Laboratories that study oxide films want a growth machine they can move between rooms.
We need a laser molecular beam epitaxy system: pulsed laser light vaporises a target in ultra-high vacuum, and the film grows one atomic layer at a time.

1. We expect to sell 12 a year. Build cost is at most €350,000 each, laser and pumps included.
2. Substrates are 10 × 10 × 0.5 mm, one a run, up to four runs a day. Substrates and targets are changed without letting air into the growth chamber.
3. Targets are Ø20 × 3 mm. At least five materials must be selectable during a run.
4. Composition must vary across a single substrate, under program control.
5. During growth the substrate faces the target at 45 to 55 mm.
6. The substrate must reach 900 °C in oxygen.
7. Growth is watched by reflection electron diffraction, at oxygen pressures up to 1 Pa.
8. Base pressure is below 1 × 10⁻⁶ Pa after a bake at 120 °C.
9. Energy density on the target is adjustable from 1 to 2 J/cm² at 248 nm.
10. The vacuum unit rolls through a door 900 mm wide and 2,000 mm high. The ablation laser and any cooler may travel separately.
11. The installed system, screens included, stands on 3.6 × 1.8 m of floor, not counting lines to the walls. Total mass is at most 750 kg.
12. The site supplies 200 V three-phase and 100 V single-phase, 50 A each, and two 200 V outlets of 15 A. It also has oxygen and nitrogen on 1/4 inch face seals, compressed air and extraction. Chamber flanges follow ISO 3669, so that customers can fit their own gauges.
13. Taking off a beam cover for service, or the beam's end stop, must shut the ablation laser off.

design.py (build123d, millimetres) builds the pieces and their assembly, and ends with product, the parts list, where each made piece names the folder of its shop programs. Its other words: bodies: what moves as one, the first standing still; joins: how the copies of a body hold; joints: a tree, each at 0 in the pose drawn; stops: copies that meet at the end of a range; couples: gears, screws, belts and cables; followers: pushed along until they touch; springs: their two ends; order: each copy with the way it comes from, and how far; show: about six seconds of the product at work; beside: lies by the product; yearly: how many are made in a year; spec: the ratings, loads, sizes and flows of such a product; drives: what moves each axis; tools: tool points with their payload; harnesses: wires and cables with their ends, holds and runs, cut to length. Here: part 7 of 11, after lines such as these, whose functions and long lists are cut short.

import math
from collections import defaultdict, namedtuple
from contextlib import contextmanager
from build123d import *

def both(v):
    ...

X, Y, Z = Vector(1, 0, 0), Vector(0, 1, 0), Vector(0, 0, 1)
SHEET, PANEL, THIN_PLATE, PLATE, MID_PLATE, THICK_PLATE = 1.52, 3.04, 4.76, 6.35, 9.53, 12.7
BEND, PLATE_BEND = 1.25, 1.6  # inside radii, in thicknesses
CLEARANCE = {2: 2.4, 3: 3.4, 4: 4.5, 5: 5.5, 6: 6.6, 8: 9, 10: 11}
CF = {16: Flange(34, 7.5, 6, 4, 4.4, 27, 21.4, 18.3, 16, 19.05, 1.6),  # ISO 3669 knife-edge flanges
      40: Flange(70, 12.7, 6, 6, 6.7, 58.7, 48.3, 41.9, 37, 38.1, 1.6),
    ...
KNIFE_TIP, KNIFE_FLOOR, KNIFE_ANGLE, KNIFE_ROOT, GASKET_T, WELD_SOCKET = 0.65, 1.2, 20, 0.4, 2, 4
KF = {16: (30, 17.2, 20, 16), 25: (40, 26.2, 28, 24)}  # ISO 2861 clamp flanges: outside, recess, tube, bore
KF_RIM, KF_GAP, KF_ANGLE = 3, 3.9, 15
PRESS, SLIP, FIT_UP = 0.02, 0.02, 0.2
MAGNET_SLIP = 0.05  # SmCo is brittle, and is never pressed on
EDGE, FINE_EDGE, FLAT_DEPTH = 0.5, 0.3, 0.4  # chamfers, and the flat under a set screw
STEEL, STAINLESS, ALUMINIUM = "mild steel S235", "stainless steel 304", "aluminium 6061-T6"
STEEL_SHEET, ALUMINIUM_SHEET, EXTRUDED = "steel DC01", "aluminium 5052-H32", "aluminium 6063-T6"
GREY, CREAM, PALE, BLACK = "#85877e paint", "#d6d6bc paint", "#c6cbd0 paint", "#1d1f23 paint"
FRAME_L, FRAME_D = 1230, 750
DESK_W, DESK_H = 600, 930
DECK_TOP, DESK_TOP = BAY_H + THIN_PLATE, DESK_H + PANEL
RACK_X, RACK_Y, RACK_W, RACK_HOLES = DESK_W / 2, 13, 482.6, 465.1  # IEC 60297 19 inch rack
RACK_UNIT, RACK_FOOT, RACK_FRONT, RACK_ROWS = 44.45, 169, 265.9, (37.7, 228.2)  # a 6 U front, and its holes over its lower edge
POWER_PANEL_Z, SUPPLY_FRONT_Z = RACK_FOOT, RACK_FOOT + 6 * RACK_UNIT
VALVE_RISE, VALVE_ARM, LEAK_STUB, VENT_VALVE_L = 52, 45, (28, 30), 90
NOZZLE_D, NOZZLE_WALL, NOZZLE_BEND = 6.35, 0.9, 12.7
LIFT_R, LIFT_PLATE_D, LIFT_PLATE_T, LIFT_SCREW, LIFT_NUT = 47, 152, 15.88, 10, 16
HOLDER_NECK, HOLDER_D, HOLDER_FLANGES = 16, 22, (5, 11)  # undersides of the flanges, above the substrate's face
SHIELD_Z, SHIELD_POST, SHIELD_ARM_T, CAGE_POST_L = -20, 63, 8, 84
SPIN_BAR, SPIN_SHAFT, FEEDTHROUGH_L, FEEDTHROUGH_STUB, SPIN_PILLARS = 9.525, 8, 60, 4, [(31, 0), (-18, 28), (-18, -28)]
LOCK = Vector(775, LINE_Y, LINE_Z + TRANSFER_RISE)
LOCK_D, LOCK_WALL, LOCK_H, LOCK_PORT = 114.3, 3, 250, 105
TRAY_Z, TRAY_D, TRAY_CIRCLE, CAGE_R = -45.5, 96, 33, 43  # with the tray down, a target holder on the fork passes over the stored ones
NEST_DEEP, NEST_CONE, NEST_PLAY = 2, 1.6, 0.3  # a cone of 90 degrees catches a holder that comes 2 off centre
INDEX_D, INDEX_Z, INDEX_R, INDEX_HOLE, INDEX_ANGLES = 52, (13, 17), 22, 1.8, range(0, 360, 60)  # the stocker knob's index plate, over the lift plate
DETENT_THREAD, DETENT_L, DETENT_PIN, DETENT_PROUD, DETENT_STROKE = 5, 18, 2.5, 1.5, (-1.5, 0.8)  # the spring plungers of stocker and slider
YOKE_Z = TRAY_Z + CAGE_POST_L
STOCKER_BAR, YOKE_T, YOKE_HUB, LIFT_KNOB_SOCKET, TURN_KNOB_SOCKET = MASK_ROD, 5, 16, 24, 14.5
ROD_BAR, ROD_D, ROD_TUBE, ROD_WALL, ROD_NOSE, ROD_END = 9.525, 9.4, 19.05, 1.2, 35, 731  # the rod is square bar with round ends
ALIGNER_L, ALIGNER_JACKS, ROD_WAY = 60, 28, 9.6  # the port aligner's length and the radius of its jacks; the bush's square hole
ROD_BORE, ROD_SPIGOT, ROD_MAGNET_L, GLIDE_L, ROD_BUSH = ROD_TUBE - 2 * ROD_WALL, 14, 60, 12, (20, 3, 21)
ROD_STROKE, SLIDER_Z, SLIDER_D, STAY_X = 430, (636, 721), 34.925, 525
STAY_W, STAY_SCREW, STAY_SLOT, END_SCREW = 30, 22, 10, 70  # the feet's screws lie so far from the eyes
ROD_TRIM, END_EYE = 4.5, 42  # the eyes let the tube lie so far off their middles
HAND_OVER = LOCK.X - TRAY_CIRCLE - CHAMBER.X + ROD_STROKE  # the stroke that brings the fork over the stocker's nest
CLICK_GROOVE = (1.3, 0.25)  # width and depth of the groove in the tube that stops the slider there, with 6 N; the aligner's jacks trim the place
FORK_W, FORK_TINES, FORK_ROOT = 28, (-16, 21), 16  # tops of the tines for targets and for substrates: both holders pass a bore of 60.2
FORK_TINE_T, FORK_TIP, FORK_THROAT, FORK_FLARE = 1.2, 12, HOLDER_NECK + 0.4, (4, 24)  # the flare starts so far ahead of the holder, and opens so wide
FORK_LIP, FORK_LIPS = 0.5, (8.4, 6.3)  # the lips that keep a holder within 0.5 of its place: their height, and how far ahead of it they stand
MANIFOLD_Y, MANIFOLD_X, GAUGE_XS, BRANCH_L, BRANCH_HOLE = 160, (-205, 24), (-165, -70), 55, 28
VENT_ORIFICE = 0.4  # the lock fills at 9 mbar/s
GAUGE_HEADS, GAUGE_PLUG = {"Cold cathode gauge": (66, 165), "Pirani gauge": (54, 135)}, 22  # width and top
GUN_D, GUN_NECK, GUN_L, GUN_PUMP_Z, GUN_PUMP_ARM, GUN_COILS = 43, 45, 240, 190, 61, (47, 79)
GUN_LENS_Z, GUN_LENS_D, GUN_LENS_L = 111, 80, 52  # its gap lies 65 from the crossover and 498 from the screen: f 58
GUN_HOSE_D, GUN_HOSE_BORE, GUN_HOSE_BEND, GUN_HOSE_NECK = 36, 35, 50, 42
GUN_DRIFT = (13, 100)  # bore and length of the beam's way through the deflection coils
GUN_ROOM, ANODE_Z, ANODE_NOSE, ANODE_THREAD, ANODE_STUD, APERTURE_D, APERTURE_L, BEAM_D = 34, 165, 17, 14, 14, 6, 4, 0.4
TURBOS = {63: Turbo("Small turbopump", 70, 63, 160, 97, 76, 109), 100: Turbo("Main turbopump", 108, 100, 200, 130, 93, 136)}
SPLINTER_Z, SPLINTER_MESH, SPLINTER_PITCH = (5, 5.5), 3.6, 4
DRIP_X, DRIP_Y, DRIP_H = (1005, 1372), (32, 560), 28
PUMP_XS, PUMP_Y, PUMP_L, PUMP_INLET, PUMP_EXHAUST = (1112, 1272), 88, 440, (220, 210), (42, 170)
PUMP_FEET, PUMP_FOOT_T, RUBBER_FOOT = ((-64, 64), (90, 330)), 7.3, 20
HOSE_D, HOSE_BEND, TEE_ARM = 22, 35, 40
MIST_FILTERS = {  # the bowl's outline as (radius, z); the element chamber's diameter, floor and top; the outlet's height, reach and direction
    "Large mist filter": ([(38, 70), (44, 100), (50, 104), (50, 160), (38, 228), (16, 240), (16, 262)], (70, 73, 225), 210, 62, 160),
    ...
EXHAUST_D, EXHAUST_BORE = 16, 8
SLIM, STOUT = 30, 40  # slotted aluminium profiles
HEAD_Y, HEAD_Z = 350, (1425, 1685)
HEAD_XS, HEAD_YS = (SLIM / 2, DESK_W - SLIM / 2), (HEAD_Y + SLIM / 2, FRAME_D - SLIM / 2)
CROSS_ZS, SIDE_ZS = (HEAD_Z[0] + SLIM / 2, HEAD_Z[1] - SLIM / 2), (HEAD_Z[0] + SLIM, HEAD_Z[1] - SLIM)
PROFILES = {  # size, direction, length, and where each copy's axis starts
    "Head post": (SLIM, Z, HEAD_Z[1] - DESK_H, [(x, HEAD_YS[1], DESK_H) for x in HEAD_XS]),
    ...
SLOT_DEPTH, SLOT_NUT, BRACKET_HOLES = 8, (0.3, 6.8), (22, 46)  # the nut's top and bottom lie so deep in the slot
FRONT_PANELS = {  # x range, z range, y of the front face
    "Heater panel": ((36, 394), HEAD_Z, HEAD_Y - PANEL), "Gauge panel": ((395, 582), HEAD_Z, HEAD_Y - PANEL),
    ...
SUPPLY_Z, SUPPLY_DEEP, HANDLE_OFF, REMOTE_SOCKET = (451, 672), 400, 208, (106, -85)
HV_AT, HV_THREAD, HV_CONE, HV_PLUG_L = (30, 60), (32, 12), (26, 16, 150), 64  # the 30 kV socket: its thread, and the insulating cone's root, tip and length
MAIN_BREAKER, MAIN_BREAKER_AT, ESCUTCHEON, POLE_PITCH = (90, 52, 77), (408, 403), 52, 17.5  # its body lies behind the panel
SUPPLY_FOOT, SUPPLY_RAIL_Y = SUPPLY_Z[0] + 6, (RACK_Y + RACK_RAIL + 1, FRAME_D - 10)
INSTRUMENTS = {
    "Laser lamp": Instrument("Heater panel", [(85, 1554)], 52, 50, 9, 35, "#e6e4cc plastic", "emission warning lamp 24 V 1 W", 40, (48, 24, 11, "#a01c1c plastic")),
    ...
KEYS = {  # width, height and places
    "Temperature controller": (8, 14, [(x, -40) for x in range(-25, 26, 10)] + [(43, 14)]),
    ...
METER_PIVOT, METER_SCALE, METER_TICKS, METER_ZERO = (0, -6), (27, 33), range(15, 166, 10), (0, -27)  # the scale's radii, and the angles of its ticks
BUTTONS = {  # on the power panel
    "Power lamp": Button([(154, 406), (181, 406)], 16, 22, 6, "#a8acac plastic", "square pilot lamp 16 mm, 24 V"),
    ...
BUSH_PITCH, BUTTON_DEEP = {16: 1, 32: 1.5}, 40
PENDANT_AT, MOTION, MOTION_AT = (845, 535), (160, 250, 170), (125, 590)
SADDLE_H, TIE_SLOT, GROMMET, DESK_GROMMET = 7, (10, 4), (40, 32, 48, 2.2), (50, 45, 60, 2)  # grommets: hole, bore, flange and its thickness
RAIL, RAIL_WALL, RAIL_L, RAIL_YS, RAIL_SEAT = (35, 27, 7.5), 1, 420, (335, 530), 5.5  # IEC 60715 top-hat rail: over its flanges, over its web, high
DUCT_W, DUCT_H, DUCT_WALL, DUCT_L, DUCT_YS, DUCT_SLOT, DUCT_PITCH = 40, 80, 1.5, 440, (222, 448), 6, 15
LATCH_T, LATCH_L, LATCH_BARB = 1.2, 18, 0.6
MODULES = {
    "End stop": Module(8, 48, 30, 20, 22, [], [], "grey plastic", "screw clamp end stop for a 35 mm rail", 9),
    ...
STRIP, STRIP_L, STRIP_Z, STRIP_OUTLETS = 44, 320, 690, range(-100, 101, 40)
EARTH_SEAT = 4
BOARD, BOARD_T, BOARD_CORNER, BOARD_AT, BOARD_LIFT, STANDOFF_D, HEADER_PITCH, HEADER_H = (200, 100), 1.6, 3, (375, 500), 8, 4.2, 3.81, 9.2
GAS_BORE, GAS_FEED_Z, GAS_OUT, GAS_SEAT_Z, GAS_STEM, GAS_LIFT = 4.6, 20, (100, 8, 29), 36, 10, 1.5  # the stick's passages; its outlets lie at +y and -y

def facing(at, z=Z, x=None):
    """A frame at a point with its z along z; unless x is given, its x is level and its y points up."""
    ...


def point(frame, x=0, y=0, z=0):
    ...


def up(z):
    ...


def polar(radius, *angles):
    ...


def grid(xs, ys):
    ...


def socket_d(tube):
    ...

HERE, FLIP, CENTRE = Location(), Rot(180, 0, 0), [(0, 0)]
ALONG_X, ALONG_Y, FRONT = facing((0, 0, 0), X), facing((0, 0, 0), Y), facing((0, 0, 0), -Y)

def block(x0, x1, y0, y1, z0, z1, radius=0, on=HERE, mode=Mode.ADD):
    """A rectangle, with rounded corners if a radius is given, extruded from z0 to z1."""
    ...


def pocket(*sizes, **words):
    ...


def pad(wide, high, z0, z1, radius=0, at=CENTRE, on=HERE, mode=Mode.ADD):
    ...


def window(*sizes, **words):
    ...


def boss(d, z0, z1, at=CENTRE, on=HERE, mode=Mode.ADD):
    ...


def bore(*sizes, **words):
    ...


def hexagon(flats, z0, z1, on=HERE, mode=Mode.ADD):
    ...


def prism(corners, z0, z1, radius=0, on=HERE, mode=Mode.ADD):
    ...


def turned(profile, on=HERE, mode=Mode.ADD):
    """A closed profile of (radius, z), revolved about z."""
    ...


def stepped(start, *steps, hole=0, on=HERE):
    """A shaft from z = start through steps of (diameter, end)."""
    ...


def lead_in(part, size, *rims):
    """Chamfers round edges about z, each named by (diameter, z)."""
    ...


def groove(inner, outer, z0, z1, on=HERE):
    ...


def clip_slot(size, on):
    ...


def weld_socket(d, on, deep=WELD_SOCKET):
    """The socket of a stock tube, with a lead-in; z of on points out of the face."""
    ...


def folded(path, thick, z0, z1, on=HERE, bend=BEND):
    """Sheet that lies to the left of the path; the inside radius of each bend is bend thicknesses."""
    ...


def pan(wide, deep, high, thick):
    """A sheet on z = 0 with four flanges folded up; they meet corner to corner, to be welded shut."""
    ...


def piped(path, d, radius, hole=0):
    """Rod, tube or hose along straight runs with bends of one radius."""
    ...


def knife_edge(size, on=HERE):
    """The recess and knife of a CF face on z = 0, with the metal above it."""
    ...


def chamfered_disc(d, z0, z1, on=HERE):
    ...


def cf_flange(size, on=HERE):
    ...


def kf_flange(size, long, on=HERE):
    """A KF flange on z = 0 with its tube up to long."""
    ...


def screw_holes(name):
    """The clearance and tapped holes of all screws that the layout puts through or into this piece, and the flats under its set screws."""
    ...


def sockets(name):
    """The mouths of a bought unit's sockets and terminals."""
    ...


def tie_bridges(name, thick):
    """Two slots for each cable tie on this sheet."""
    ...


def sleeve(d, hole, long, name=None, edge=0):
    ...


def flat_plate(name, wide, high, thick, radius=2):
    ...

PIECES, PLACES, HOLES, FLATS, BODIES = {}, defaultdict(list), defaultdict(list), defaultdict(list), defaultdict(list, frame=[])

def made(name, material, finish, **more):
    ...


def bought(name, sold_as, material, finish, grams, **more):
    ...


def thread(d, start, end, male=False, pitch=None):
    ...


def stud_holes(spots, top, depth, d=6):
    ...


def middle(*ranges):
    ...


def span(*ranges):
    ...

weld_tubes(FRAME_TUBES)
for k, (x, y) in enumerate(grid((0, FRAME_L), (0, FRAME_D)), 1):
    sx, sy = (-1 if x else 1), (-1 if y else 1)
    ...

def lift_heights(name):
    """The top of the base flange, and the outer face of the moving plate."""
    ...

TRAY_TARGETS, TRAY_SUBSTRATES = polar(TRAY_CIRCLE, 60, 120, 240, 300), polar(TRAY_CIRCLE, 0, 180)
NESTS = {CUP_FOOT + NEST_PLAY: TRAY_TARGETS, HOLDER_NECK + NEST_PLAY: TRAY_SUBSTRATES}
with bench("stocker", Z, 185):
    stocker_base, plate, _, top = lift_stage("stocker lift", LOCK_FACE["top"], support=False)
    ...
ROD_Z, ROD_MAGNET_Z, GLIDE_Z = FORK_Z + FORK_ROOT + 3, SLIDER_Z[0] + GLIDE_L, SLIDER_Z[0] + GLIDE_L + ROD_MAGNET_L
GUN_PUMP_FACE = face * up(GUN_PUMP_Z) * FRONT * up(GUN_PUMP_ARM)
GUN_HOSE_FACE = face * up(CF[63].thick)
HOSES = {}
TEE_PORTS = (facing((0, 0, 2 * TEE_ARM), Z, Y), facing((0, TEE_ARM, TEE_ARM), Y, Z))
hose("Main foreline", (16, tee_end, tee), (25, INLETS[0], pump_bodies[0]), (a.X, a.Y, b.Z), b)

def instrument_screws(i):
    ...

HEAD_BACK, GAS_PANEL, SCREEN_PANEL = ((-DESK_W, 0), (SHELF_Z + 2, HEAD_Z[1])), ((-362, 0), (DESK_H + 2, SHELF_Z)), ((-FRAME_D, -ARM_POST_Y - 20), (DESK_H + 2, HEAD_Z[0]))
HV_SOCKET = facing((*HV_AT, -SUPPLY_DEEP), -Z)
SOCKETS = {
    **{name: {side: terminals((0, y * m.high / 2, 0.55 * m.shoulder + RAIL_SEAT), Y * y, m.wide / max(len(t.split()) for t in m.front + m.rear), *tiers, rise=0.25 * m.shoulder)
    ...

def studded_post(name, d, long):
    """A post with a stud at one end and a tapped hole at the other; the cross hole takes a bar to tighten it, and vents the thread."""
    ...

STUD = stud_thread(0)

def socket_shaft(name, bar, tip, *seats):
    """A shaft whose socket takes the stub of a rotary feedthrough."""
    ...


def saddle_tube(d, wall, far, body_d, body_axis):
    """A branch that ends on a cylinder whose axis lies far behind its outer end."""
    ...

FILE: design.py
PIECES["Door pin"] = {"bought": "ISO2338 6x50"}


def make_door_pin():
    return sleeve(6, 0, 50)


@bought("Door screw", "knurled thumb screw M6 x 28", STAINLESS, "stainless", 30, threads=[thread(6, 0, -28, True)])
def make_door_screw():
    with BuildPart() as part:
        stepped(-28, (6, 0), (12, 9), (24, 15))
    return part.part


@made("Stocker bridge", ALUMINIUM, "aluminium")
def make_stocker_bridge():
    with BuildPart() as part:
        block(20, 58, -46, 46, 0, THICK_PLATE, 8)
        bore(INDEX_D + 4, 0, THICK_PLATE)  # the index plate rises past it
        bore(LIFT_SCREW + 0.1, 0, THICK_PLATE, [(LIFT_R, 0)])
        screw_holes("Stocker bridge")
    return part.part


@made("Stocker lift knob", ALUMINIUM, "#c88a28 paint")
def make_stocker_lift_knob():
    with BuildPart() as part:
        stepped(0, (40, 4.5), (57, 88))  # the index plate rises under its rim
        lead_in(part, 2, (57, 4.5), (57, 88))
        bore(LIFT_SCREW + 0.03, 0, LIFT_KNOB_SOCKET)
        lead_in(part, EDGE, (LIFT_SCREW + 0.03, 0))
        screw_holes("Stocker lift knob")
    return part.part


@made("Stocker knob", ALUMINIUM, "black anodised")
def make_stocker_knob():
    low, high = (z - FEEDTHROUGH_L - 1 for z in INDEX_Z)
    with BuildPart() as part:
        stepped(low, (INDEX_D, high), (34, 18))
        chamfer(part.edges().sort_by(Axis.Z)[-1], 2)
        bore(21, low, 0)
        bore(6, 0, TURN_KNOB_SOCKET)
        lead_in(part, EDGE, (INDEX_D, low), (INDEX_D, high), (21, low))
        bore(INDEX_HOLE, low, high, polar(INDEX_R, *INDEX_ANGLES))  # one for each nest
        screw_holes("Stocker knob")
    return part.part


DETENT_UNIT = "spring plunger M5 x 18 with round POM pin 2.5 and locking patch, 5 to 10 N"


@bought("Detent plunger", DETENT_UNIT, STAINLESS, "stainless", 2, threads=[thread(DETENT_THREAD, -DETENT_L, 0, True)])
def make_detent_plunger():
    with BuildPart() as part:
        boss(DETENT_THREAD, -DETENT_L, 0)
        bore(DETENT_PIN + 0.04, -3, 0)
        bore(3.54, DETENT_STROKE[0] - 5, DETENT_STROKE[1] - 3)
        for z in (-DETENT_L, -1):  # it is driven from either end
            window(DETENT_THREAD, 0.8, z, z + 1)
    return part.part


@bought("Detent pin", DETENT_UNIT, "POM", "white plastic", 0.05)
def make_detent_pin():
    with BuildPart() as part:
        stepped(-5, (3.5, -3), (DETENT_PIN, DETENT_PROUD - DETENT_PIN / 2))
        with Locations(up(DETENT_PROUD - DETENT_PIN / 2)):
            Sphere(DETENT_PIN / 2)
    return part.part


@made("Stocker shaft", STAINLESS, "stainless")
def make_stocker_shaft():
    tip = YOKE_Z - lift_heights("stocker lift")[1] - LOCK_H / 2
    return socket_shaft("Stocker shaft", STOCKER_BAR, tip, (SPIN_SHAFT - SLIP, tip + YOKE_HUB))


@made("Stocker tray", STAINLESS, "stainless", threads=stud_holes(CAGE_POSTS, 0, PLATE))
def make_stocker_tray():
    with BuildPart() as part:
        stepped(-PLATE, (TRAY_D, 0), hole=36)
        for d, spots in NESTS.items():
            for spot in spots:
                turned([(0, 0), (d / 2 + NEST_CONE, 0), (d / 2, -NEST_CONE), (d / 2, -NEST_DEEP), (0, -NEST_DEEP)], Pos(*spot), Mode.SUBTRACT)
        bore(14.5, -PLATE, 0, TRAY_TARGETS + TRAY_SUBSTRATES)
        bore(6, -PLATE, 0, CAGE_POSTS)  # M6
    return part.part


@made("Cage post", STAINLESS, "stainless", threads=STUD)
def make_cage_post():  # a third carries the targets' shield
    return studded_post("Cage post", 7.938, CAGE_POST_L)


@made("Stocker yoke", STAINLESS, "stainless")
def make_stocker_yoke():
    with BuildPart() as part:
        pad(20, TRAY_D, 0, YOKE_T, 9)
        boss(18, YOKE_T, YOKE_HUB)
        bore(SPIN_SHAFT, 0, YOKE_HUB)
        screw_holes("Stocker yoke")
    return part.part


# ---- Transfer rod
@bought("Port aligner", "bellows port aligner CF63 to CF40, three jack screws with lock nuts, 3 degrees each way", STAINLESS, "stainless", 1750)
def make_port_aligner():
    low, high = CF[63].thick, ALIGNER_L - CF[40].thick
    with BuildPart() as part:
        cf_flange(63)
        boss(30, low, high)
        for z in range(3, 27, 4):  # folds
            boss(37, low + z, low + z + 2)
        cf_flange(40, up(ALIGNER_L) * FLIP)
        bore(22, 0, ALIGNER_L)
        for spot in polar(ALIGNER_JACKS, 0, 120, 240):
            boss(6, low, high, [spot])
            for nut in ((low, low + 3), (low + 10, high - 10), (high - 3, high)):
                hexagon(10, *nut, Pos(*spot))
        screw_holes("Port aligner")
    return part.part


@made("Rod flange", "stainless steel 304L", "stainless")
def make_rod_flange():
    with BuildPart() as part:
        cf_flange(40)
        stepped(CF[40].thick, (38, ROD_NOSE))
        bore(ROD_BORE, 0, ROD_NOSE)
        bore(ROD_BUSH[0], 0, ROD_BUSH[2])
        weld_socket(ROD_TUBE, up(ROD_NOSE), 10)
        lead_in(part, EDGE, (ROD_BUSH[0], KNIFE_FLOOR), (38, ROD_NOSE))
        screw_holes("Rod flange")
    return part.part


ROD_TUBE_Z = ALIGNER_L + ROD_NOSE - 10
CLICK_Z = GLIDE_Z + GLIDE_L / 2 - HAND_OVER - ROD_TUBE_Z


@made("Rod tube", "stainless steel 316L", "polished stainless")
def make_rod_tube():
    wide, deep = CLICK_GROOVE
    with BuildPart() as part:
        stepped(0, (ROD_TUBE, CLICK_Z - wide / 2), (ROD_TUBE - 2 * deep, CLICK_Z + wide / 2), (ROD_TUBE, ROD_END - ROD_TUBE_Z), hole=ROD_BORE)
    return part.part


@made("Rod plug", "stainless steel 316L", "stainless")
def make_rod_plug():
    with BuildPart() as part:
        stepped(-3, (ROD_BORE - 0.1, 0), (ROD_TUBE, 3))
        lead_in(part, EDGE, (ROD_BORE - 0.1, -3), (ROD_TUBE, 3))
    return part.part


@made("Transfer rod", STAINLESS, "stainless")
def make_transfer_rod():
    rear = GLIDE_Z + GLIDE_L - ROD_Z
    with BuildPart() as part:
        chamfered_disc(ROD_D, 0, rear + 4)
        pad(ROD_BAR, ROD_BAR, ROD_SPIGOT, ROD_MAGNET_Z - ROD_Z)
        clip_slot(7, up(rear))
        screw_holes("Transfer rod")
    return part.part


@bought("Rod magnet", "SmCo magnet stack, canned in stainless, 16.2 x 9.4 x 60", "magnet", "stainless", 62)
def make_rod_magnet():
    return sleeve(16.2, ROD_D + MAGNET_SLIP, ROD_MAGNET_L)


def vented_bush(d, hole, long, vent=2):
    with BuildPart() as part:
        add(sleeve(d, hole, long, edge=FINE_EDGE))
        bore(vent, 0, long, polar(round((d + hole) / 4, 1), 30, 150, 270))
    return part.part


@made("Rod glide", "PEEK", "#b8a684 plastic")
def make_rod_glide():
    return vented_bush(ROD_BORE - 0.25, ROD_D - 3 * PRESS, GLIDE_L, 1.5)


@made("Rod bush", "bronze CuAl10", "bronze")
def make_rod_bush():
    d, (long,) = ROD_BUSH[0] + 2 * PRESS, span(ROD_BUSH[1:])
    with BuildPart() as part:
        boss(d, 0, long)
        lead_in(part, FINE_EDGE, (d, 0), (d, long))
        window(ROD_WAY, ROD_WAY, 0, long)
        bore(2, 0, long, polar(7.2, 0, 90, 180, 270))  # vents
    return part.part


def fork_cuts():
    """Outlines of the gap between the tines and of the seat on the upper ones, as (y, z), and of the flare, as (x, z)."""
    (low, high), (low_lip, high_lip), (start, mouth), out = FORK_TINES, FORK_LIPS, FORK_FLARE, -FORK_TIP - 2
    under, over = high - FORK_TINE_T, high + FORK_LIP + 2
    gap = [(low + FORK_LIP, out), (under, out), (under, FORK_ROOT - 1), (under - 1, FORK_ROOT), (low + 1, FORK_ROOT), (low, FORK_ROOT - 1), (low, -low_lip), (low + FORK_LIP, -low_lip - FORK_LIP)]
    seat = [(high, -high_lip), (over, high - over - high_lip), (over, FORK_ROOT + over - high), (high, FORK_ROOT)]
    side = [(FORK_THROAT / 2, -start), (mouth / 2, -FORK_TIP), (mouth / 2, out)]
    return gap, seat, side + [(-x, z) for x, z in reversed(side)]


@made("Transfer fork", STAINLESS, "stainless")
def make_transfer_fork():
    (low, high), (gap, seat, flare) = FORK_TINES, fork_cuts()
    with BuildPart() as part:
        block(*both(FORK_W / 2), low - FORK_TINE_T, high + FORK_LIP, -FORK_TIP, FORK_ROOT + 15)
        for outline in (gap, seat):
            prism(outline, *both(FORK_W), on=ALONG_X, mode=Mode.SUBTRACT)
        pocket(*both(FORK_THROAT / 2), -30, FORK_THROAT / 2, -30, 30, HOLDER_NECK / 2, on=FRONT)
        prism(flare, -30, 30, on=FRONT, mode=Mode.SUBTRACT)
        bore(ROD_D, FORK_ROOT + 3, FORK_ROOT + 15)
        bore(3, FORK_ROOT, FORK_ROOT + 3)  # vent
        screw_holes("Transfer fork")
    return part.part


def rod_strap(thick, floor, screw, bend, top):
    """A leg with a foot, up to the rod's tube."""
    drop = floor - LOCK.Z
    folded([(top, thick), (drop, thick), (drop, -screw - 10)], thick, *both(STAY_W / 2), ALONG_X, bend)


@made("Rod stay", STAINLESS, "stainless")
def make_rod_stay():
    with BuildPart() as part:
        rod_strap(PANEL, DESK_TOP, STAY_SCREW, BEND, STAY_W / 2 + ROD_TRIM)
        window(ROD_TUBE + FIT_UP, ROD_TUBE + 2 * ROD_TRIM, 0, PANEL, ROD_TUBE / 2)  # it steadies the tube sideways, at any height
        window(STAY_SLOT, CLEARANCE[3], -PANEL, 0, 1.6, [(0, -STAY_SCREW)], FRONT * up(LOCK.Z - DESK_TOP))  # it is set to the tube
    return part.part


@made("Rod stop", ALUMINIUM, "aluminium")
def make_rod_stop():
    return sleeve(28.575, ROD_TUBE + 0.05, 10, "Rod stop", EDGE)


@made("Rod slider", ALUMINIUM, "aluminium")
def make_rod_slider():
    long, = span(SLIDER_Z)
    with BuildPart() as part:
        stepped(0, (SLIDER_D, 22), (SLIDER_D - 3, long - 35), (SLIDER_D, long), hole=28)
        lead_in(part, EDGE, *grid((SLIDER_D, 28), (0, long)))
        screw_holes("Rod slider")
    return part.part


@bought("Slider magnet", "SmCo magnet stack 27.9 x 19.4 x 60", "magnet", "steel", 155)
def make_slider_magnet():
    return sleeve(27.9, 19.4, ROD_MAGNET_L)


@made("Slider bush", "PEEK", "#b8a684 plastic")
def make_slider_bush():
    with BuildPart() as part:
        add(sleeve(28 - 3 * SLIP, ROD_TUBE + 0.15, GLIDE_L, edge=FINE_EDGE))
        bore(CLEARANCE[DETENT_THREAD], -SLIDER_D, 0, [(0, GLIDE_L / 2)], ALONG_X)  # the plunger passes the rear one
    return part.part


@made("Rod end bracket", ALUMINIUM_SHEET, "aluminium")
def make_rod_end_bracket():
    with BuildPart() as part:
        rod_strap(PLATE, DESK_H, END_SCREW, PLATE_BEND, 0)
        boss(END_EYE, 0, PLATE)
        bore(ROD_TUBE + 2 * ROD_TRIM, 0, PLATE)
        screw_holes("Rod end bracket")
    return part.part


@bought("Rod sensor", "magnetic proximity switch, 70 mm range, 24 V", "PBT-GF30", "black plastic", 40)
def make_rod_sensor():
    with BuildPart() as part:
        pad(24, 32, -22, 0, 2)
        screw_holes("Rod sensor")
    return part.part


# ---- The lock's gauges
@made("Manifold tube", STAINLESS, "polished stainless")
def make_manifold_tube():
    f = CF[40]
    with BuildPart() as part:
        stepped(MANIFOLD_X[0], (f.tube, MANIFOLD_X[1]), hole=f.tube - 2 * f.wall)
        bore(BRANCH_HOLE, -f.tube, 0, on=ALONG_X)
        bore(BRANCH_HOLE, -f.tube, 0, grid([0], GAUGE_XS), FRONT)
    return part.part


@bought("Burst disc", "all-metal vacuum burst disc 38.1 with weld end and guard, opens at 0.5 bar", "stainless steel 316L", "stainless", 41)
def make_burst_disc():
    f = CF[40]
    with BuildPart() as part:
        boss(f.tube, 0, 20)
        for room in ((0, 9), (9.5, 18)):  # the foil lies between them
            bore(f.tube - 2 * f.wall, *room)
        bore(9, 18, 20, CENTRE + polar(11.5, *range(0, 360, 60)))
    return part.part


@made("Manifold branch", STAINLESS, "polished stainless")
def make_manifold_branch():
    return saddle_tube(CF[40].tube, CF[40].wall, BRANCH_L - CF[40].thick + WELD_SOCKET, CF[40].tube, ALONG_X)


def gauge_head(name):
    wide, top = GAUGE_HEADS[name]
    with BuildPart() as part:
        cf_flange(40)
        boss(36, CF[40].thick, 62)
        pad(wide, wide, 62, top, 6)
        pad(32, 16, top, top + GAUGE_PLUG, 3)  # plug
        bore(30, 0, 55)
        screw_holes(name)
    return part.part


@bought("Cold cathode gauge", "cold cathode gauge CF40, 1e-7 to 1 Pa, 24 V 2 W", STAINLESS, "#9da39f paint", 950)
def make_cold_cathode_gauge():
    return gauge_head("Cold cathode gauge")


@bought("Pirani gauge", "convection Pirani gauge CF40, 24 V 1 W", STAINLESS, "#8c918f paint", 520)
def make_pirani_gauge():
    return gauge_head("Pirani gauge")


@bought("Lock vent valve", f"solenoid vent valve CF40 for turbopumps, orifice {VENT_ORIFICE}, 1/4 inch inlet, 24 V 4 W", STAINLESS, "stainless", 480)
def make_lock_vent_valve():
    with BuildPart() as part:
        cf_flange(40)
        stepped(CF[40].thick, (22, 40), (34, 75), (NOZZLE_D, VENT_VALVE_L))
        bore(VENT_ORIFICE, 0, VENT_VALVE_L)
        for way_in in ((0, 30), (31, VENT_VALVE_L)):
            bore(GAS_BORE, *way_in)
        screw_holes("Lock vent valve")
    return part.part


# ---- RHEED gun
@made("Gun body", "stainless steel 316L", "stainless", threads=[thread(ANODE_THREAD, ANODE_Z, ANODE_Z - ANODE_STUD - 4)])
def make_gun_body():
    end = GUN_L - CF[40].thick
    with BuildPart() as part:
        cf_flange(16)
        stepped(CF[16].thick, (19, GUN_NECK), (GUN_D, end), (socket_d(CF[40].tube) - 0.05, end + WELD_SOCKET))  # the spigot centres the cathode's flange
        bore(GUN_ROOM, ANODE_Z, GUN_L)
        bore(12, 0, ANODE_Z)
        bore(GUN_DRIFT[0], 0, GUN_DRIFT[1])
        bore(ANODE_THREAD, ANODE_Z - ANODE_STUD - 4, ANODE_Z)
        lead_in(part, EDGE, (GUN_D, GUN_NECK))
        bore(socket_d(CF[16].tube), 0, GUN_D, [(0, GUN_PUMP_Z)], FRONT)
        screw_holes("Gun body")
    return part.part


@made("Gun anode", "stainless steel 316L", "polished stainless", threads=[thread(ANODE_THREAD, -4, -ANODE_STUD, True)])
def make_gun_anode():
    """Earthed, 8 from the Wehnelt cap; its collar centres it in the gun's bore."""
    collar = GUN_ROOM / 2 - 0.05
    with BuildPart() as part:
        stepped(-ANODE_STUD, (ANODE_THREAD, -4), (11, 0))
        turned([(0, 0), (collar - EDGE, 0), (collar, EDGE), (collar, 4), (collar - 1, 5), (9, 5), (6, ANODE_NOSE - 1), (5, ANODE_NOSE), (0, ANODE_NOSE)])
        lead_in(part, 1, (ANODE_THREAD, -ANODE_STUD))
        bore(3, -ANODE_STUD, ANODE_NOSE)
        bore(APERTURE_D, -ANODE_STUD, APERTURE_L - ANODE_STUD)
        bore(3, 2, 5, grid(both(13), [0]))  # for a pin spanner
    return part.part


@made("Gun aperture", "molybdenum", "steel")
def make_gun_aperture():
    """It trims the beam, and keeps the chamber's oxygen from the filament."""
    with BuildPart() as part:
        stepped(0, (APERTURE_D + PRESS, APERTURE_L), hole=BEAM_D)
        lead_in(part, FINE_EDGE, (APERTURE_D + PRESS, APERTURE_L))
    return part.part


@bought("Gun lens", "iron-shrouded magnetic electron lens, bore 43, gap 10, 1100 ampere-turns at 1 A, 12 V 12 W", "copper", "nickel", 1250)
def make_gun_lens():
    with BuildPart() as part:
        stepped(0, (GUN_LENS_D, GUN_LENS_L), (56, GUN_LENS_L + 8), hole=GUN_D + 0.05)
        lead_in(part, 1, *grid([GUN_LENS_D], (0, GUN_LENS_L)))
        screw_holes("Gun lens")
    return part.part


@bought("Gun coil", "potted electron beam deflector, crossed X and Y saddle coils, bore 43, 40 mrad at 30 kV, 3 V 3 W", "copper", "black plastic", 240)
def make_gun_coil():
    with BuildPart() as part:
        stepped(0, (56, 8), (66, 30), hole=GUN_D + 0.05)
        screw_holes("Gun coil")
    return part.part


@bought("Gun cathode", "30 kV feedthrough CF40 with tungsten hairpin filament and Wehnelt cap", STAINLESS, "stainless", 620)
def make_gun_cathode():
    with BuildPart() as part:
        cf_flange(40)
        stepped(-50, (14, -32), (10, KNIFE_FLOOR))
        stepped(CF[40].thick, (36, 70))
        screw_holes("Gun cathode")
    return part.part


# ---- Pumps
def make_turbo_case(size):
    t = TURBOS[size]
    port = facing((t.arm, 0, t.port_z), -X)
    with BuildPart() as part:
        cf_flange(size)
        boss(t.tube, 5, t.high / 2)
        bore(t.bore, 0, t.high / 2)
        if size == 63:  # these stand mouth up, under a splinter screen
            boss(t.bore, *SPLINTER_Z)
            steps = range(-28, 29, SPLINTER_PITCH)
            window(SPLINTER_MESH, SPLINTER_MESH, *SPLINTER_Z, at=[spot for spot in grid(steps, steps) if math.hypot(*spot) < t.bore / 2 - 2.5])
        boss(t.foot, t.high / 2, t.high)
        pad(0.75 * t.foot, 50, 0.53 * t.high, 0.99 * t.high, at=[(0, -t.foot / 2 - 14)])  # drive electronics
        sockets(f"{t.label} case")
        kf_flange(16, 40, port)
        bore(KF[16][3], 2.5, 47, on=port)
        bore(12.1, t.high / 2, t.high / 2 + 40)
        screw_holes(f"{t.label} case")
    return part.part


def make_turbo_rotor(size):
    t = TURBOS[size]
    with BuildPart() as part:
        stepped(12, (0.4 * t.bore, t.high / 2 - 0.2), (12, t.high / 2 + 39.9))
        with Locations(*[Rot(0, 0, 30 * a + 10 * row) * Pos(0.33 * t.bore, 0, 18 + row * 0.12 * t.high) * Rot(40, 0, 0) for row, a in grid(range(3), range(12))]):
            Box(0.31 * t.bore, 0.11 * t.bore, 1.5)
    return part.part


for size, speed, grams in ((63, 70, (2907, 360)), (100, 260, (6575, 975))):
    for kind, material, finish, weight in zip(("case", "rotor"), (STAINLESS, "aluminium"), ("stainless", "aluminium"), grams):
        bought(f"{TURBOS[size].label} {kind}", f"turbomolecular pump with 24 V motor, CF{size} and KF16, {speed} l/s" + ", with splinter screen" * (size == 63), material, finish, weight)


@made("Lock reducer", "stainless steel 304L", "stainless")
def make_lock_reducer():
    """The lock's floor, with the CF63 face of its turbopump."""
    with BuildPart() as part:
        chamfered_disc(CF[100].d, 0, CF[100].thick)
        knife_edge(63)
        bore(TURBOS[63].bore, 0, CF[100].thick)
        weld_socket(LOCK_D, up(CF[100].thick))
        screw_holes("Lock reducer")
    return part.part


@made("Gun reducer", "stainless steel 304L", "stainless")
def make_gun_reducer():  # CF63 to CF40
    with BuildPart() as part:
        cf_flange(63)
        knife_edge(40, up(CF[63].thick) * FLIP)
        bore(CF[40].gasket_bore, 0, CF[63].thick)
        screw_holes("Gun reducer")
    return part.part


@bought("Bypass stub", "vacuum flange with weld stub KF16, 30 long", STAINLESS, "stainless", 35)
def make_bypass_stub():
    with BuildPart() as part:
        kf_flange(16, 30)
    return part.part


@made("Drip tray", STEEL, BLACK)
def make_drip_tray():
    with BuildPart() as part:
        pan(*span(DRIP_X, DRIP_Y), DRIP_H, THIN_PLATE)
        screw_holes("Drip tray")
    return part.part


ROTARY_PUMP = "two-stage rotary vane pump 14 m3/h with anti-suck-back valve, KF25, 200 V 400 W"


@bought("Rotary pump", ROTARY_PUMP, "aluminium and cast iron", "#c3c48e paint", 22500)
def make_rotary_pump():
    with BuildPart() as part:
        block(-56, 56, 2, 148, -190, -8, 16, FRONT)  # oil box
        block(-52, 52, 5, 160, -250, -190, 10, FRONT)
        block(-72, 72, 70, 350, 0, PUMP_FOOT_T, 6)
        for y, z in (PUMP_INLET, PUMP_EXHAUST):
            kf_flange(25, z - 140, facing((0, y, z), -Z))
        stepped(250, (112, PUMP_L - 50), (118, PUMP_L), on=up(70) * ALONG_Y)
        block(-35, 35, 280, 360, 110, 152, 5)  # terminal box
        boss(18, -12, 0, on=SOCKETS["Rotary pump"]["lead"].mouth)  # gland
        screw_holes("Rotary pump")
    return part.part


@bought("Rotary pump cover", ROTARY_PUMP, "aluminium", "#e4e5df paint", 400)
def make_rotary_pump_cover():
    with BuildPart() as part:
        block(-56, 56, 2, 148, -8, 0, 16, FRONT)
        window(16, 112, -5, 0, 7, [(26, 75)], FRONT)  # sight glass
        window(40, 112, -2, 0, 4, [(-16, 75)], FRONT)
    return part.part


@bought("Pump foot", "rubber buffer 20 x 20 with M6 stud, NBR 40 Shore A, 35 N/mm", "rubber NBR", "black rubber", 14, threads=[thread(6, 0, -7, True)])
def make_pump_foot():  # on four of them a pump rings at 12 Hz, half its speed
    with BuildPart() as part:
        stepped(-7, (6, 0), (RUBBER_FOOT, RUBBER_FOOT))
    return part.part


def make_mist_filter(name):
    outline, chamber, _, reach, _ = MIST_FILTERS[name]
    (_, foot), (_, top), outlet = outline[0], outline[-1], SOCKETS[name]["outlet"].mouth
    with BuildPart() as part:
        kf_flange(25, foot)
        turned([(0, foot), *outline, (0, top)])
        boss(EXHAUST_D + 6, -reach, 0, on=outlet)  # push-in fitting
        bore(*chamber)
        bore(KF[25][3], foot, chamber[1])
        bore(EXHAUST_BORE, -reach, 0, on=outlet)
    return part.part


bought("Large mist filter", "oil mist filter KF25, 100 x 240, outlet for 16 mm hose", "aluminium", "#6f716f paint", 1100)
bought("Small mist filter", "oil mist filter KF25, 60 x 115, outlet for 16 mm hose", "aluminium", "black anodised", 350)


@bought("Foreline tee", "vacuum tee KF16", STAINLESS, "stainless", 125)
def make_foreline_tee():
    with BuildPart() as part:
        kf_flange(16, 2 * TEE_ARM - 10)
        kf_flange(16, 10, up(2 * TEE_ARM) * FLIP)
        boss(18, 3 - TEE_ARM, -10, on=TEE_PORTS[1])
        kf_flange(16, 10, TEE_PORTS[1] * FLIP)
        bore(KF[16][3] - 2, -TEE_ARM, -10, on=TEE_PORTS[1])
        bore(KF[16][3], 0, 2 * TEE_ARM)
    return part.part


def make_hose(name):
    first, second, end, through = HOSES[name]
    with BuildPart() as part:
        piped([(0, 0, 20), *through, point(end, z=20)], HOSE_D, HOSE_BEND, HOSE_D - 3)
        for size, face in ((first, HERE), (second, end)):
            kf_flange(size, 18, face)
            stepped(18, (KF[size][2] + 4, 22), hole=KF[16][3], on=face)
    return part.part


for name, (first, second, end, through) in HOSES.items():
    stations = [Vector(), *through, end.position]
    long = 50 * round(sum((q - p).length for p, q in zip(stations, stations[1:])) / 50)
    bought(name, f"stainless bellows hose KF{first} to KF{second}, {long} long", "stainless steel 316", "stainless", 90 + 0.2 * long, flexible=True)


@bought("Gun hose", "stainless bellows hose, bore 35, CF40 to CF16, 300 long", "stainless steel 316", "stainless", 430, flexible=True)
def make_gun_hose():
    end, f, (wide, hole) = GUN_HOSE_FACE.inverse() * GUN_PUMP_FACE, CF[16], (GUN_HOSE_D / 2, GUN_HOSE_BORE / 2)
    cuff = GUN_HOSE_NECK + 8
    with BuildPart() as part:
        piped([(0, 0, CF[40].thick), (0, 0, 60), point(end, z=cuff + 40), point(end, z=cuff)], GUN_HOSE_D, GUN_HOSE_BEND, GUN_HOSE_BORE)
        cf_flange(40)
        bore(GUN_HOSE_BORE, 0, CF[40].thick)
        cf_flange(16, end)
        turned([(0, f.thick), (f.tube / 2, f.thick), (f.tube / 2, GUN_HOSE_NECK), (wide + 1, cuff - 2), (wide + 1, cuff + 2), (hole - 1, cuff + 2), (0, GUN_HOSE_NECK - 4)], end)
        bore(f.tube - 2 * f.wall, 0, cuff, on=end)
        screw_holes("Gun hose")
    return part.part


def make_kf_ring(size):
    _, recess, _, hole = KF[size]
    with BuildPart() as part:
        stepped(-4, (recess - 0.2, -KF_GAP / 2), (KF_SEAL[size], KF_GAP / 2), (recess - 0.2, 4), hole=hole)
    return part.part


def make_kf_seal(size):
    with BuildPart() as part:
        with BuildSketch(Plane.XZ):
            with Locations((KF_SEAL[size] / 2 + 2.8, 0)):
                RectangleRounded(5.6, KF_GAP, 0.4 * KF_GAP)  # squeezed between the faces
        revolve(axis=Axis.Z)
    return part.part


def make_kf_jaw(size):
    r, slope, rim = KF[size][0] / 2, math.tan(math.radians(KF_ANGLE)), KF_GAP / 2 + KF_RIM
    with BuildPart() as part:
        boss(2 * r + 15, -8, 8)
        block(r, r + 21.5, 0, 9, -8, 8)  # lug
        turned([(r - 4, -rim - 4 * slope), (r + 2, 2 * slope - rim), (r + 2, rim - 2 * slope), (r - 4, rim + 4 * slope)], mode=Mode.SUBTRACT)
        bore(2 * r - 8, -8, 8)
        pocket(-3 * r, 3 * r, -2 * r, 1, -8, 8)
        block(-r - 18, -r - 8, -5, 5, -8, 0, 4.9)  # hinge
        block(-r - 13, -r - 5, 1, 5, -8, 0)
        pocket(r + 12.9, r + 22, 0, 9, -2.6, 2.6)  # the swing bolt's slot
    return part.part


def make_kf_bolt(size):
    axis = FRONT * Pos(KF[size][0] / 2 + 15.5, 0)
    with BuildPart() as part:
        stepped(-13, (10, -9), (5, 9), (11, 17), (5, 25), on=axis)
        pad(3, 26, 13, 23, on=axis)  # wing nut
    return part.part


KF_SEAL = {16: 18, 25: 28}
for size, grams in ((16, 21), (25, 26)):
    bought(f"KF{size} ring", f"centering ring KF{size}, stainless with FKM O-ring", STAINLESS, "stainless", size / 5)
    bought(f"KF{size} seal", f"centering ring KF{size}, stainless with FKM O-ring", "rubber FKM", "black rubber", size / 7)
    bought(f"KF{size} jaw", f"two-jaw clamp KF{size} with swing bolt", "aluminium", "aluminium", grams)
    bought(f"KF{size} bolt", f"two-jaw clamp KF{size} with swing bolt", "zinc steel", "zinc steel", 14)


# ---- Instrument head
def make_profile(name):
    size, _, length, _ = PROFILES[name]
    face, floor = size / 2, size / 2 - SLOT_DEPTH
    with BuildPart() as part:
        with BuildSketch():
            RectangleRounded(size, size, 2)
            Circle(3.4, mode=Mode.SUBTRACT)
            with PolarLocations(0, 4):
                Polygon((face, -4), (face, 4), (face - 2, 4), (face - 2, 8), (face - 4, 8), (floor, 4), (floor, -4), (face - 4, -8), (face - 2, -8), (face - 2, -4), align=None, mode=Mode.SUBTRACT)
        extrude(amount=length)
        screw_holes(name)
    return part.part


for name in PROFILES:
    made(name, EXTRUDED, "aluminium")


@bought("Post bracket", "die-cast corner bracket 58 x 58 x 26 for slotted profile", "aluminium", "aluminium", 70)
def make_post_bracket():
    with BuildPart() as part:
        prism([(0, 0), (58, 0), (58, 6), (6, 58), (0, 58)], -13, 13, on=FRONT)
        pocket(6, 60, -10, 10, 6, 60)
        screw_holes("Post bracket")
    return part.part


@bought("Slot nut", "double T-slot nut for slot 8, 2 x M6, 44 long", "steel", "zinc steel", 22)
def make_slot_nut():
    top, bottom = SLOT_NUT
    half = [(-top, 3.9), (-2, 3.9), (-2, 7), (-4, 7), (-bottom, 4.5)]
    with BuildPart() as part:
        prism(half + [(x, -y) for x, y in reversed(half)], BRACKET_HOLES[0] - 10, BRACKET_HOLES[1] + 10)
        screw_holes("Slot nut")
    return part.part


@made("Head shelf", ALUMINIUM_SHEET, "aluminium")
def make_head_shelf():
    with BuildPart() as part:
        pad(DESK_W - 2 * SLIM - 4, FRAME_D - HEAD_Y - 2, 0, SHEET, 2)
        tie_bridges("Head shelf", SHEET)
        screw_holes("Head shelf")
    return part.part


@made("Head lid", STEEL_SHEET, CREAM)
def make_head_lid():
    return flat_plate("Head lid", DESK_W, FRAME_D - HEAD_Y, SHEET)


def back_sheet(name, ranges):
    x, z = middle(*ranges)
    with BuildPart() as part:
        pad(*span(*ranges), 0, SHEET, 2)
        window(SLIM + 4, 20, 0, SHEET, 2, [(-a - x, b - z) for a, b in grid(HEAD_XS, SIDE_ZS)])  # round the frame's screws
        screw_holes(name)
    return part.part


@made("Head back", STEEL_SHEET, CREAM)
def make_head_back():
    return back_sheet("Head back", HEAD_BACK)


@made("Gas panel", STEEL_SHEET, "#9a9e98 paint")
def make_gas_panel():
    return back_sheet("Gas panel", GAS_PANEL)


@made("Desk side screen", STEEL_SHEET, GREY)
def make_desk_side_screen():
    return flat_plate("Desk side screen", *span(*SCREEN_PANEL), SHEET)


@bought("Motion controller", "motion controller with four stepper drivers, AC motor relay, pulse output and PoE switch, fused inlet, 100 V 150 W", "steel", "#34363a paint", 3800)
def make_motion_controller():
    wide, deep, high = MOTION
    with BuildPart() as part:
        pad(wide, deep, 0, high, 3)
        for k in range(7):
            block(-wide / 2 - 8, -wide / 2, -110, 110, 14 + 22 * k, 22 + 22 * k)
        sockets("Motion controller")
        screw_holes("Motion controller")
    return part.part


@made("Interlock board", "FR4", "green plastic")
def make_interlock_board():
    return flat_plate("Interlock board", *BOARD, BOARD_T, BOARD_CORNER)


def make_standoff():
    with BuildPart() as part:
        stepped(0, (STANDOFF_D, BOARD_LIFT), hole=3)
    return part.part


PIECES["Standoff"] = {"bought": f"STANDOFF M3x{BOARD_LIFT}"}


def panel_cutouts(name):
    x, z = middle(*FRONT_PANELS[name][:2])
    for i in INSTRUMENTS.values():
        if i.panel == name:
            window(i.wide - 17, i.high - 7, -PANEL, 0, 1, [(a - x, b - z) for a, b in i.spots])
    if name == "Power panel":
        window(ESCUTCHEON + 0.6, ESCUTCHEON + 0.6, -PANEL, 0, 1, [MAIN_BREAKER_AT], Pos(-x, -z))
        for b in BUTTONS.values():
            bore(b.bush + 0.3, -PANEL, 0, [(a - x, c - z) for a, c in b.spots])
    screw_holes(name)


def front_panel(name):
    with BuildPart() as part:
        pad(*span(*FRONT_PANELS[name][:2]), -PANEL, 0, 2)
        if name == "Gauge panel":
            window(20, 18, -PANEL, 0, 2, grid([span(FRONT_PANELS[name][0])[0] / 2 + 3], both(span(SIDE_ZS)[0] / 2)))  # round the frame's screws
        panel_cutouts(name)
    return part.part


@made("Heater panel", ALUMINIUM_SHEET, CREAM)
def make_heater_panel():
    return front_panel("Heater panel")


@made("Gauge panel", ALUMINIUM_SHEET, CREAM)
def make_gauge_panel():
    return front_panel("Gauge panel")


@made("Power panel", ALUMINIUM_SHEET, PALE)
def make_power_panel():
    return front_panel("Power panel")


@made("Pump panel", ALUMINIUM_SHEET, CREAM)
def make_pump_panel():
    (wide, high), deep = span(*FRONT_PANELS["Pump panel"][:2]), FRONT_PANELS["Pump panel"][2] + 1.5
    with BuildPart() as part:
        folded([(high / 2, deep), (high / 2, 0), (-high / 2, 0), (-high / 2, deep)], PANEL, -wide / 2, wide / 2, ALONG_X)
        panel_cutouts("Pump panel")
    return part.part

@made("Panel spacer", ALUMINIUM, "aluminium")
def make_panel_spacer():
    return sleeve(9.525, CLEARANCE[4], -FRONT_PANELS["Pump panel"][2] - PANEL)


def make_instrument(name):
    i = INSTRUMENTS[name]
    wide, high, rise, _ = i.display
    with BuildPart() as part:
        pad(i.wide, i.high, 0, i.proud, 2)
        pad(i.wide - 18, i.high - 8, -i.deep, 0, 2)
        window(wide, high, i.proud - 1.5, i.proud, at=[(0, rise)])
        bore(6.2, 3, i.proud + 1, instrument_screws(i))
        if "breaker" in name:
            pad(wide - 2, high - 2, 0, i.proud + 6, 1)  # rocker
        sockets(name)
        if name in KEYS:
            *key, spots = KEYS[name]
            pad(*key, i.proud, i.proud + 1.5, 2, spots)
        if name == "Gun console":  # switch in the left flank
            pad(20, 12, -i.wide / 2 - 3, -i.wide / 2, 1, [(spots[0][1], i.proud / 2)], ALONG_X)
        if name == "Panel meter":  # zero screw
            boss(8, i.proud, i.proud + 1, [METER_ZERO])
            window(8, 1, i.proud, i.proud + 1, at=[METER_ZERO])
        screw_holes(name)
    return part.part


def make_display(name):
    i = INSTRUMENTS[name]
    wide, high, rise, _ = i.display
    with BuildPart() as part:
        pad(wide, high, i.proud - 1.5, i.proud + 0.5, at=[(0, rise)])
        if name == "Panel meter":
            dial = Pos(*METER_PIVOT, i.proud + 0.5)
            groove(2 * METER_SCALE[1] - 1, 2 * METER_SCALE[1] + 4, -1, 0, dial)
            for angle in METER_TICKS:
                pocket(*METER_SCALE, -0.5, 0.5, -0.5, 0, on=dial * Rot(0, 0, angle))
            block(0, METER_SCALE[0] - 1, -0.5, 0.5, 0, 0.5, on=dial * Rot(0, 0, 90))  # pointer
            boss(5, 0, 1, on=dial)
    return part.part


for name, i in INSTRUMENTS.items():
    bought(name, i.sold_as, "PC-ABS V0", i.finish, i.grams)
    if i.display[3]:
        bought(name + " face", i.sold_as, "PC", i.display[3], 10)


def make_button(name):
    b = BUTTONS[name]
    with BuildPart() as part:
        stepped(-BUTTON_DEEP, (b.bush - 2, -14), (b.bush, 0))
        sockets(name)
        if name == "Emergency stop":
            turned([(0, 0), (15, 0), (15, 14), (11, 16), (11, 28), (b.wide / 2, 30), (b.wide / 2, b.proud - 5), (12, b.proud), (0, b.proud)])
        elif "square" in b.sold_as:
            pad(b.wide, b.wide + 4, 0, b.proud, 2)
        else:
            boss(b.wide, 0, b.proud / 2)
            pad(4, b.wide - 2, 0, b.proud, 1)
    return part.part


def make_panel_nut(d):
    with BuildPart() as part:
        hexagon(d + 4, 0, 4)
        bore(d, 0, 4)
    return part.part


@bought("Mains gland", "nickel-plated gland M32 for cable of 18 to 25", "brass", "nickel", 140, threads=[thread(32, 0, -10, True, BUSH_PITCH[32])])
def make_mains_gland():
    with BuildPart() as part:
        boss(32, -10, 28)
        for z0, z1 in ((0, 4), (10, 24)):
            hexagon(36, z0, z1)
        bore(20, -10, 28)
        bore(26, -10, 10)
    return part.part


for name, b in BUTTONS.items():
    bought(name, b.sold_as, "PA6", b.finish, 3 * b.bush, threads=[thread(b.bush, 0, -14, True, BUSH_PITCH[b.bush])])
for d, pitch in BUSH_PITCH.items():
    bought(f"Panel nut M{d}", f"panel nut M{d} x {pitch}", "brass", "nickel", d // 3, threads=[thread(d, 0, 4, False, pitch)])


# ---- Rack
def bow_handle(x, y, long, z=0):
    piped([(x, y - long / 2, z), (x, y - long / 2, 32), (x, y + long / 2, 32), (x, y + long / 2, z)], 10, 12)


@bought("Rack handle", "bow handle 230 x 10, tapped M4", "aluminium", "aluminium", 60)
def make_rack_handle():
    with BuildPart() as part:
        bow_handle(0, 0, 230)
        screw_holes("Rack handle")
    return part.part


GUN_SUPPLY = "19 inch supply for RHEED gun 30 kV with potted cone socket, and heating laser, 100 V 600 W"


@bought("Gun supply", GUN_SUPPLY, "steel", "#c4c4b4 paint", 19000, threads=[thread(HV_THREAD[0], HV_SOCKET.position, point(HV_SOCKET, z=-HV_THREAD[1] - 2), pitch=BUSH_PITCH[32])])
def make_gun_supply():
    high, = span(SUPPLY_Z)
    with BuildPart() as part:
        pad(RACK_W, RACK_FRONT, 0, 3, 2, [(0, SUPPLY_FRONT_Z + RACK_FRONT / 2 - middle(SUPPLY_Z)[0])])
        pad(430, high - 2 * (SUPPLY_FOOT - SUPPLY_Z[0]), -SUPPLY_DEEP, 0)
        for x in both(HANDLE_OFF):
            bow_handle(x, -35, 115, 2)
        window(1, 2 * RACK_FRONT, 2.4, 3, at=grid(both(HANDLE_OFF - 12), [0]))  # seams of the rack ears
        pad(48, 40, 3, 9, 3, [REMOTE_SOCKET])
        sockets("Gun supply")
        turned(hv_cone(2), HV_SOCKET, Mode.SUBTRACT)  # the well of the potted high-voltage module
        pad(14, 24, 3, 9, 1, [(-169, -62)])  # switch
        screw_holes("Gun supply")
    return part.part


def hv_cone(beyond=0):
    (d, threaded), (root, tip, long) = HV_THREAD, HV_CONE
    return [(0, 0), (d / 2, 0), (d / 2, -threaded - beyond), (root / 2, -threaded - beyond), (tip / 2, -long - beyond), (0, -long - beyond)]


@bought("HV plug", "three-pole high-voltage cone plug 40 kV, moulded on its cable, with earthed screw collar M32 x 1.5", "cast epoxy", "black plastic", 260,
        threads=[thread(HV_THREAD[0], 0, -HV_THREAD[1], True, BUSH_PITCH[32])])
def make_hv_plug():  # its contacts lie at the cone's tip, and it takes a spanner to undo
    with BuildPart() as part:
        turned(hv_cone())
        hexagon(36, 0, 14)
        turned([(0, 14), (15, 14), (15, 34), (7, HV_PLUG_L), (0, HV_PLUG_L)])
    return part.part


@bought("Main breaker", "earth leakage breaker 40 A 250 V 30 mA, 3-pole and 2-pole ganged, one handle and common trip", "PBT-GF30 V0", "black plastic", 750)
def make_main_breaker():
    wide, high, deep = MAIN_BREAKER
    with BuildPart() as part:
        pad(wide, high, -deep, 0, 2)
        pad(ESCUTCHEON, ESCUTCHEON, 0, PANEL + 5, 2)
        pad(24, 24, 0, PANEL + 11, 1)  # rocker
        sockets("Main breaker")
        screw_holes("Main breaker")
    return part.part


# ---- Switchgear
@bought("Top-hat rail", "steel top-hat rail 35 x 7.5, 420 long", "steel", "zinc steel", 150)
def make_top_hat_rail():
    brim, web, high = RAIL[0] / 2, RAIL[1] / 2, RAIL[2] - RAIL_WALL
    with BuildPart() as part:
        folded([(-brim, high), (-web, high), (-web, 0), (web, 0), (web, high), (brim, high)], RAIL_WALL, -RAIL_L / 2, RAIL_L / 2, ALONG_X, 0.8)
        screw_holes("Top-hat rail")
    return part.part


def make_module(name):
    """Two latches snap over the flanges of the IEC 60715 rail; an end stop has jaws there."""
    m, brim = MODULES[name], RAIL[0] / 2
    with BuildPart() as part:
        pad(m.wide, m.high, 0, m.shoulder + RAIL_SEAT)
        pad(m.wide, m.nose, 0, m.deep + RAIL_SEAT)
        window(m.wide, RAIL[0] - 3, 0, RAIL_SEAT)
        window(m.wide, RAIL[0], RAIL_SEAT - RAIL_WALL, RAIL_SEAT)
        if name != "End stop":
            ramp = [(brim + 0.3, 0), (brim - LATCH_BARB, 3.5), (brim - LATCH_BARB, RAIL_SEAT)]
            prism(ramp + [(-y, z) for y, z in reversed(ramp)], -m.wide / 2, m.wide / 2, on=ALONG_X, mode=Mode.SUBTRACT)
            window(m.wide, LATCH_T, 0, LATCH_L, at=grid([0], both(brim + 1.5 * LATCH_T)))
            window(m.wide, LATCH_T, RAIL_SEAT, LATCH_L, at=grid([0], both(brim - LATCH_T / 2)))
        sockets(name)
    return part.part


for name, m in MODULES.items():
    bought(name, m.sold_as, "PA6-GF30 V0", m.finish, m.grams)


@bought("Wiring duct", "slotted wiring duct 40 x 80, 440 long", "PVC", "grey plastic", 125)
def make_wiring_duct():
    slots = [DUCT_PITCH * k for k in range(-14, 15)]
    modules = [place.position.X - RACK_X for name, m in MODULES.items() if m.front for place in PLACES[name]]
    broken_out = sorted({DUCT_PITCH * (x // DUCT_PITCH + 0.5) for x in modules})
    with BuildPart() as part:
        pad(DUCT_L, DUCT_W, 0, DUCT_H)
        window(DUCT_L, DUCT_W - 2 * DUCT_WALL, DUCT_WALL, DUCT_H)
        window(DUCT_L, 1, DUCT_H - 6, DUCT_H - 4, at=grid([0], both(DUCT_W / 2)))  # the lid's catch
        window(DUCT_SLOT, DUCT_W, 12, DUCT_H, at=grid(slots, [0]))
        window(DUCT_PITCH - 2, DUCT_W, 12, DUCT_H, at=grid(broken_out, [0]))  # the finger before each module is broken out
        screw_holes("Wiring duct")
    return part.part


@bought("Duct lid", "snap-on lid for wiring duct 40, 440 long", "PVC", "grey plastic", 52, flexible=True)
def make_duct_lid():
    side = DUCT_W / 2
    half = [(side, 0), (side, -4), (side - 0.5, -4), (side, -6), (side + DUCT_WALL, -6), (side + DUCT_WALL, DUCT_WALL)]
    with BuildPart() as part:
        prism(half + [(-y, z) for y, z in reversed(half)], -DUCT_L / 2, DUCT_L / 2, on=ALONG_X)
    return part.part


@bought("Socket strip", "socket strip with six C13 outlets and lead, 125 V 15 A", "aluminium", "black anodised", 520)
def make_socket_strip():
    with BuildPart() as part:
        pad(STRIP, STRIP_L, 0, STRIP, 3)
        pad(24, STRIP_L + 36, 0, 2, 3)
        sockets("Socket strip")
        screw_holes("Socket strip")
    return part.part


@bought("Earth stud", "earth stud M5 with collar, toothed washer and nut", "brass", "nickel", 7, threads=[thread(5, 0, -3, True)])
def make_earth_stud():
    with BuildPart() as part:
        boss(5, -3, 14)
        hexagon(10, 0, EARTH_SEAT)
        hexagon(8, EARTH_SEAT + 2, EARTH_SEAT + 6)
    return part.part


@bought("Grommet", "rubber grommet for a 40 mm hole, 40 x 32, 1.5 mm panel", "rubber", "black rubber", 6, flexible=True)
def make_grommet():
    hole, clear, flange, lip = GROMMET
    with BuildPart() as part:
        stepped(-SHEET - lip, (flange, -SHEET), (hole, 0), (flange, lip), hole=clear)
        lead_in(part, 1, *grid((clear, flange), (-SHEET - lip, lip)))
    return part.part


@bought("Desk grommet", "push-in cable bush for a 50 mm hole, 50 x 45", "rubber", "black rubber", 7, flexible=True)
def make_desk_grommet():
    hole, clear, flange, lip = DESK_GROMMET
    with BuildPart() as part:
        stepped(-10, (hole + 0.4, 0), (flange, lip), hole=clear)
        lead_in(part, 1, (hole + 0.4, -10), (clear, lip), (flange, lip))
    return part.part
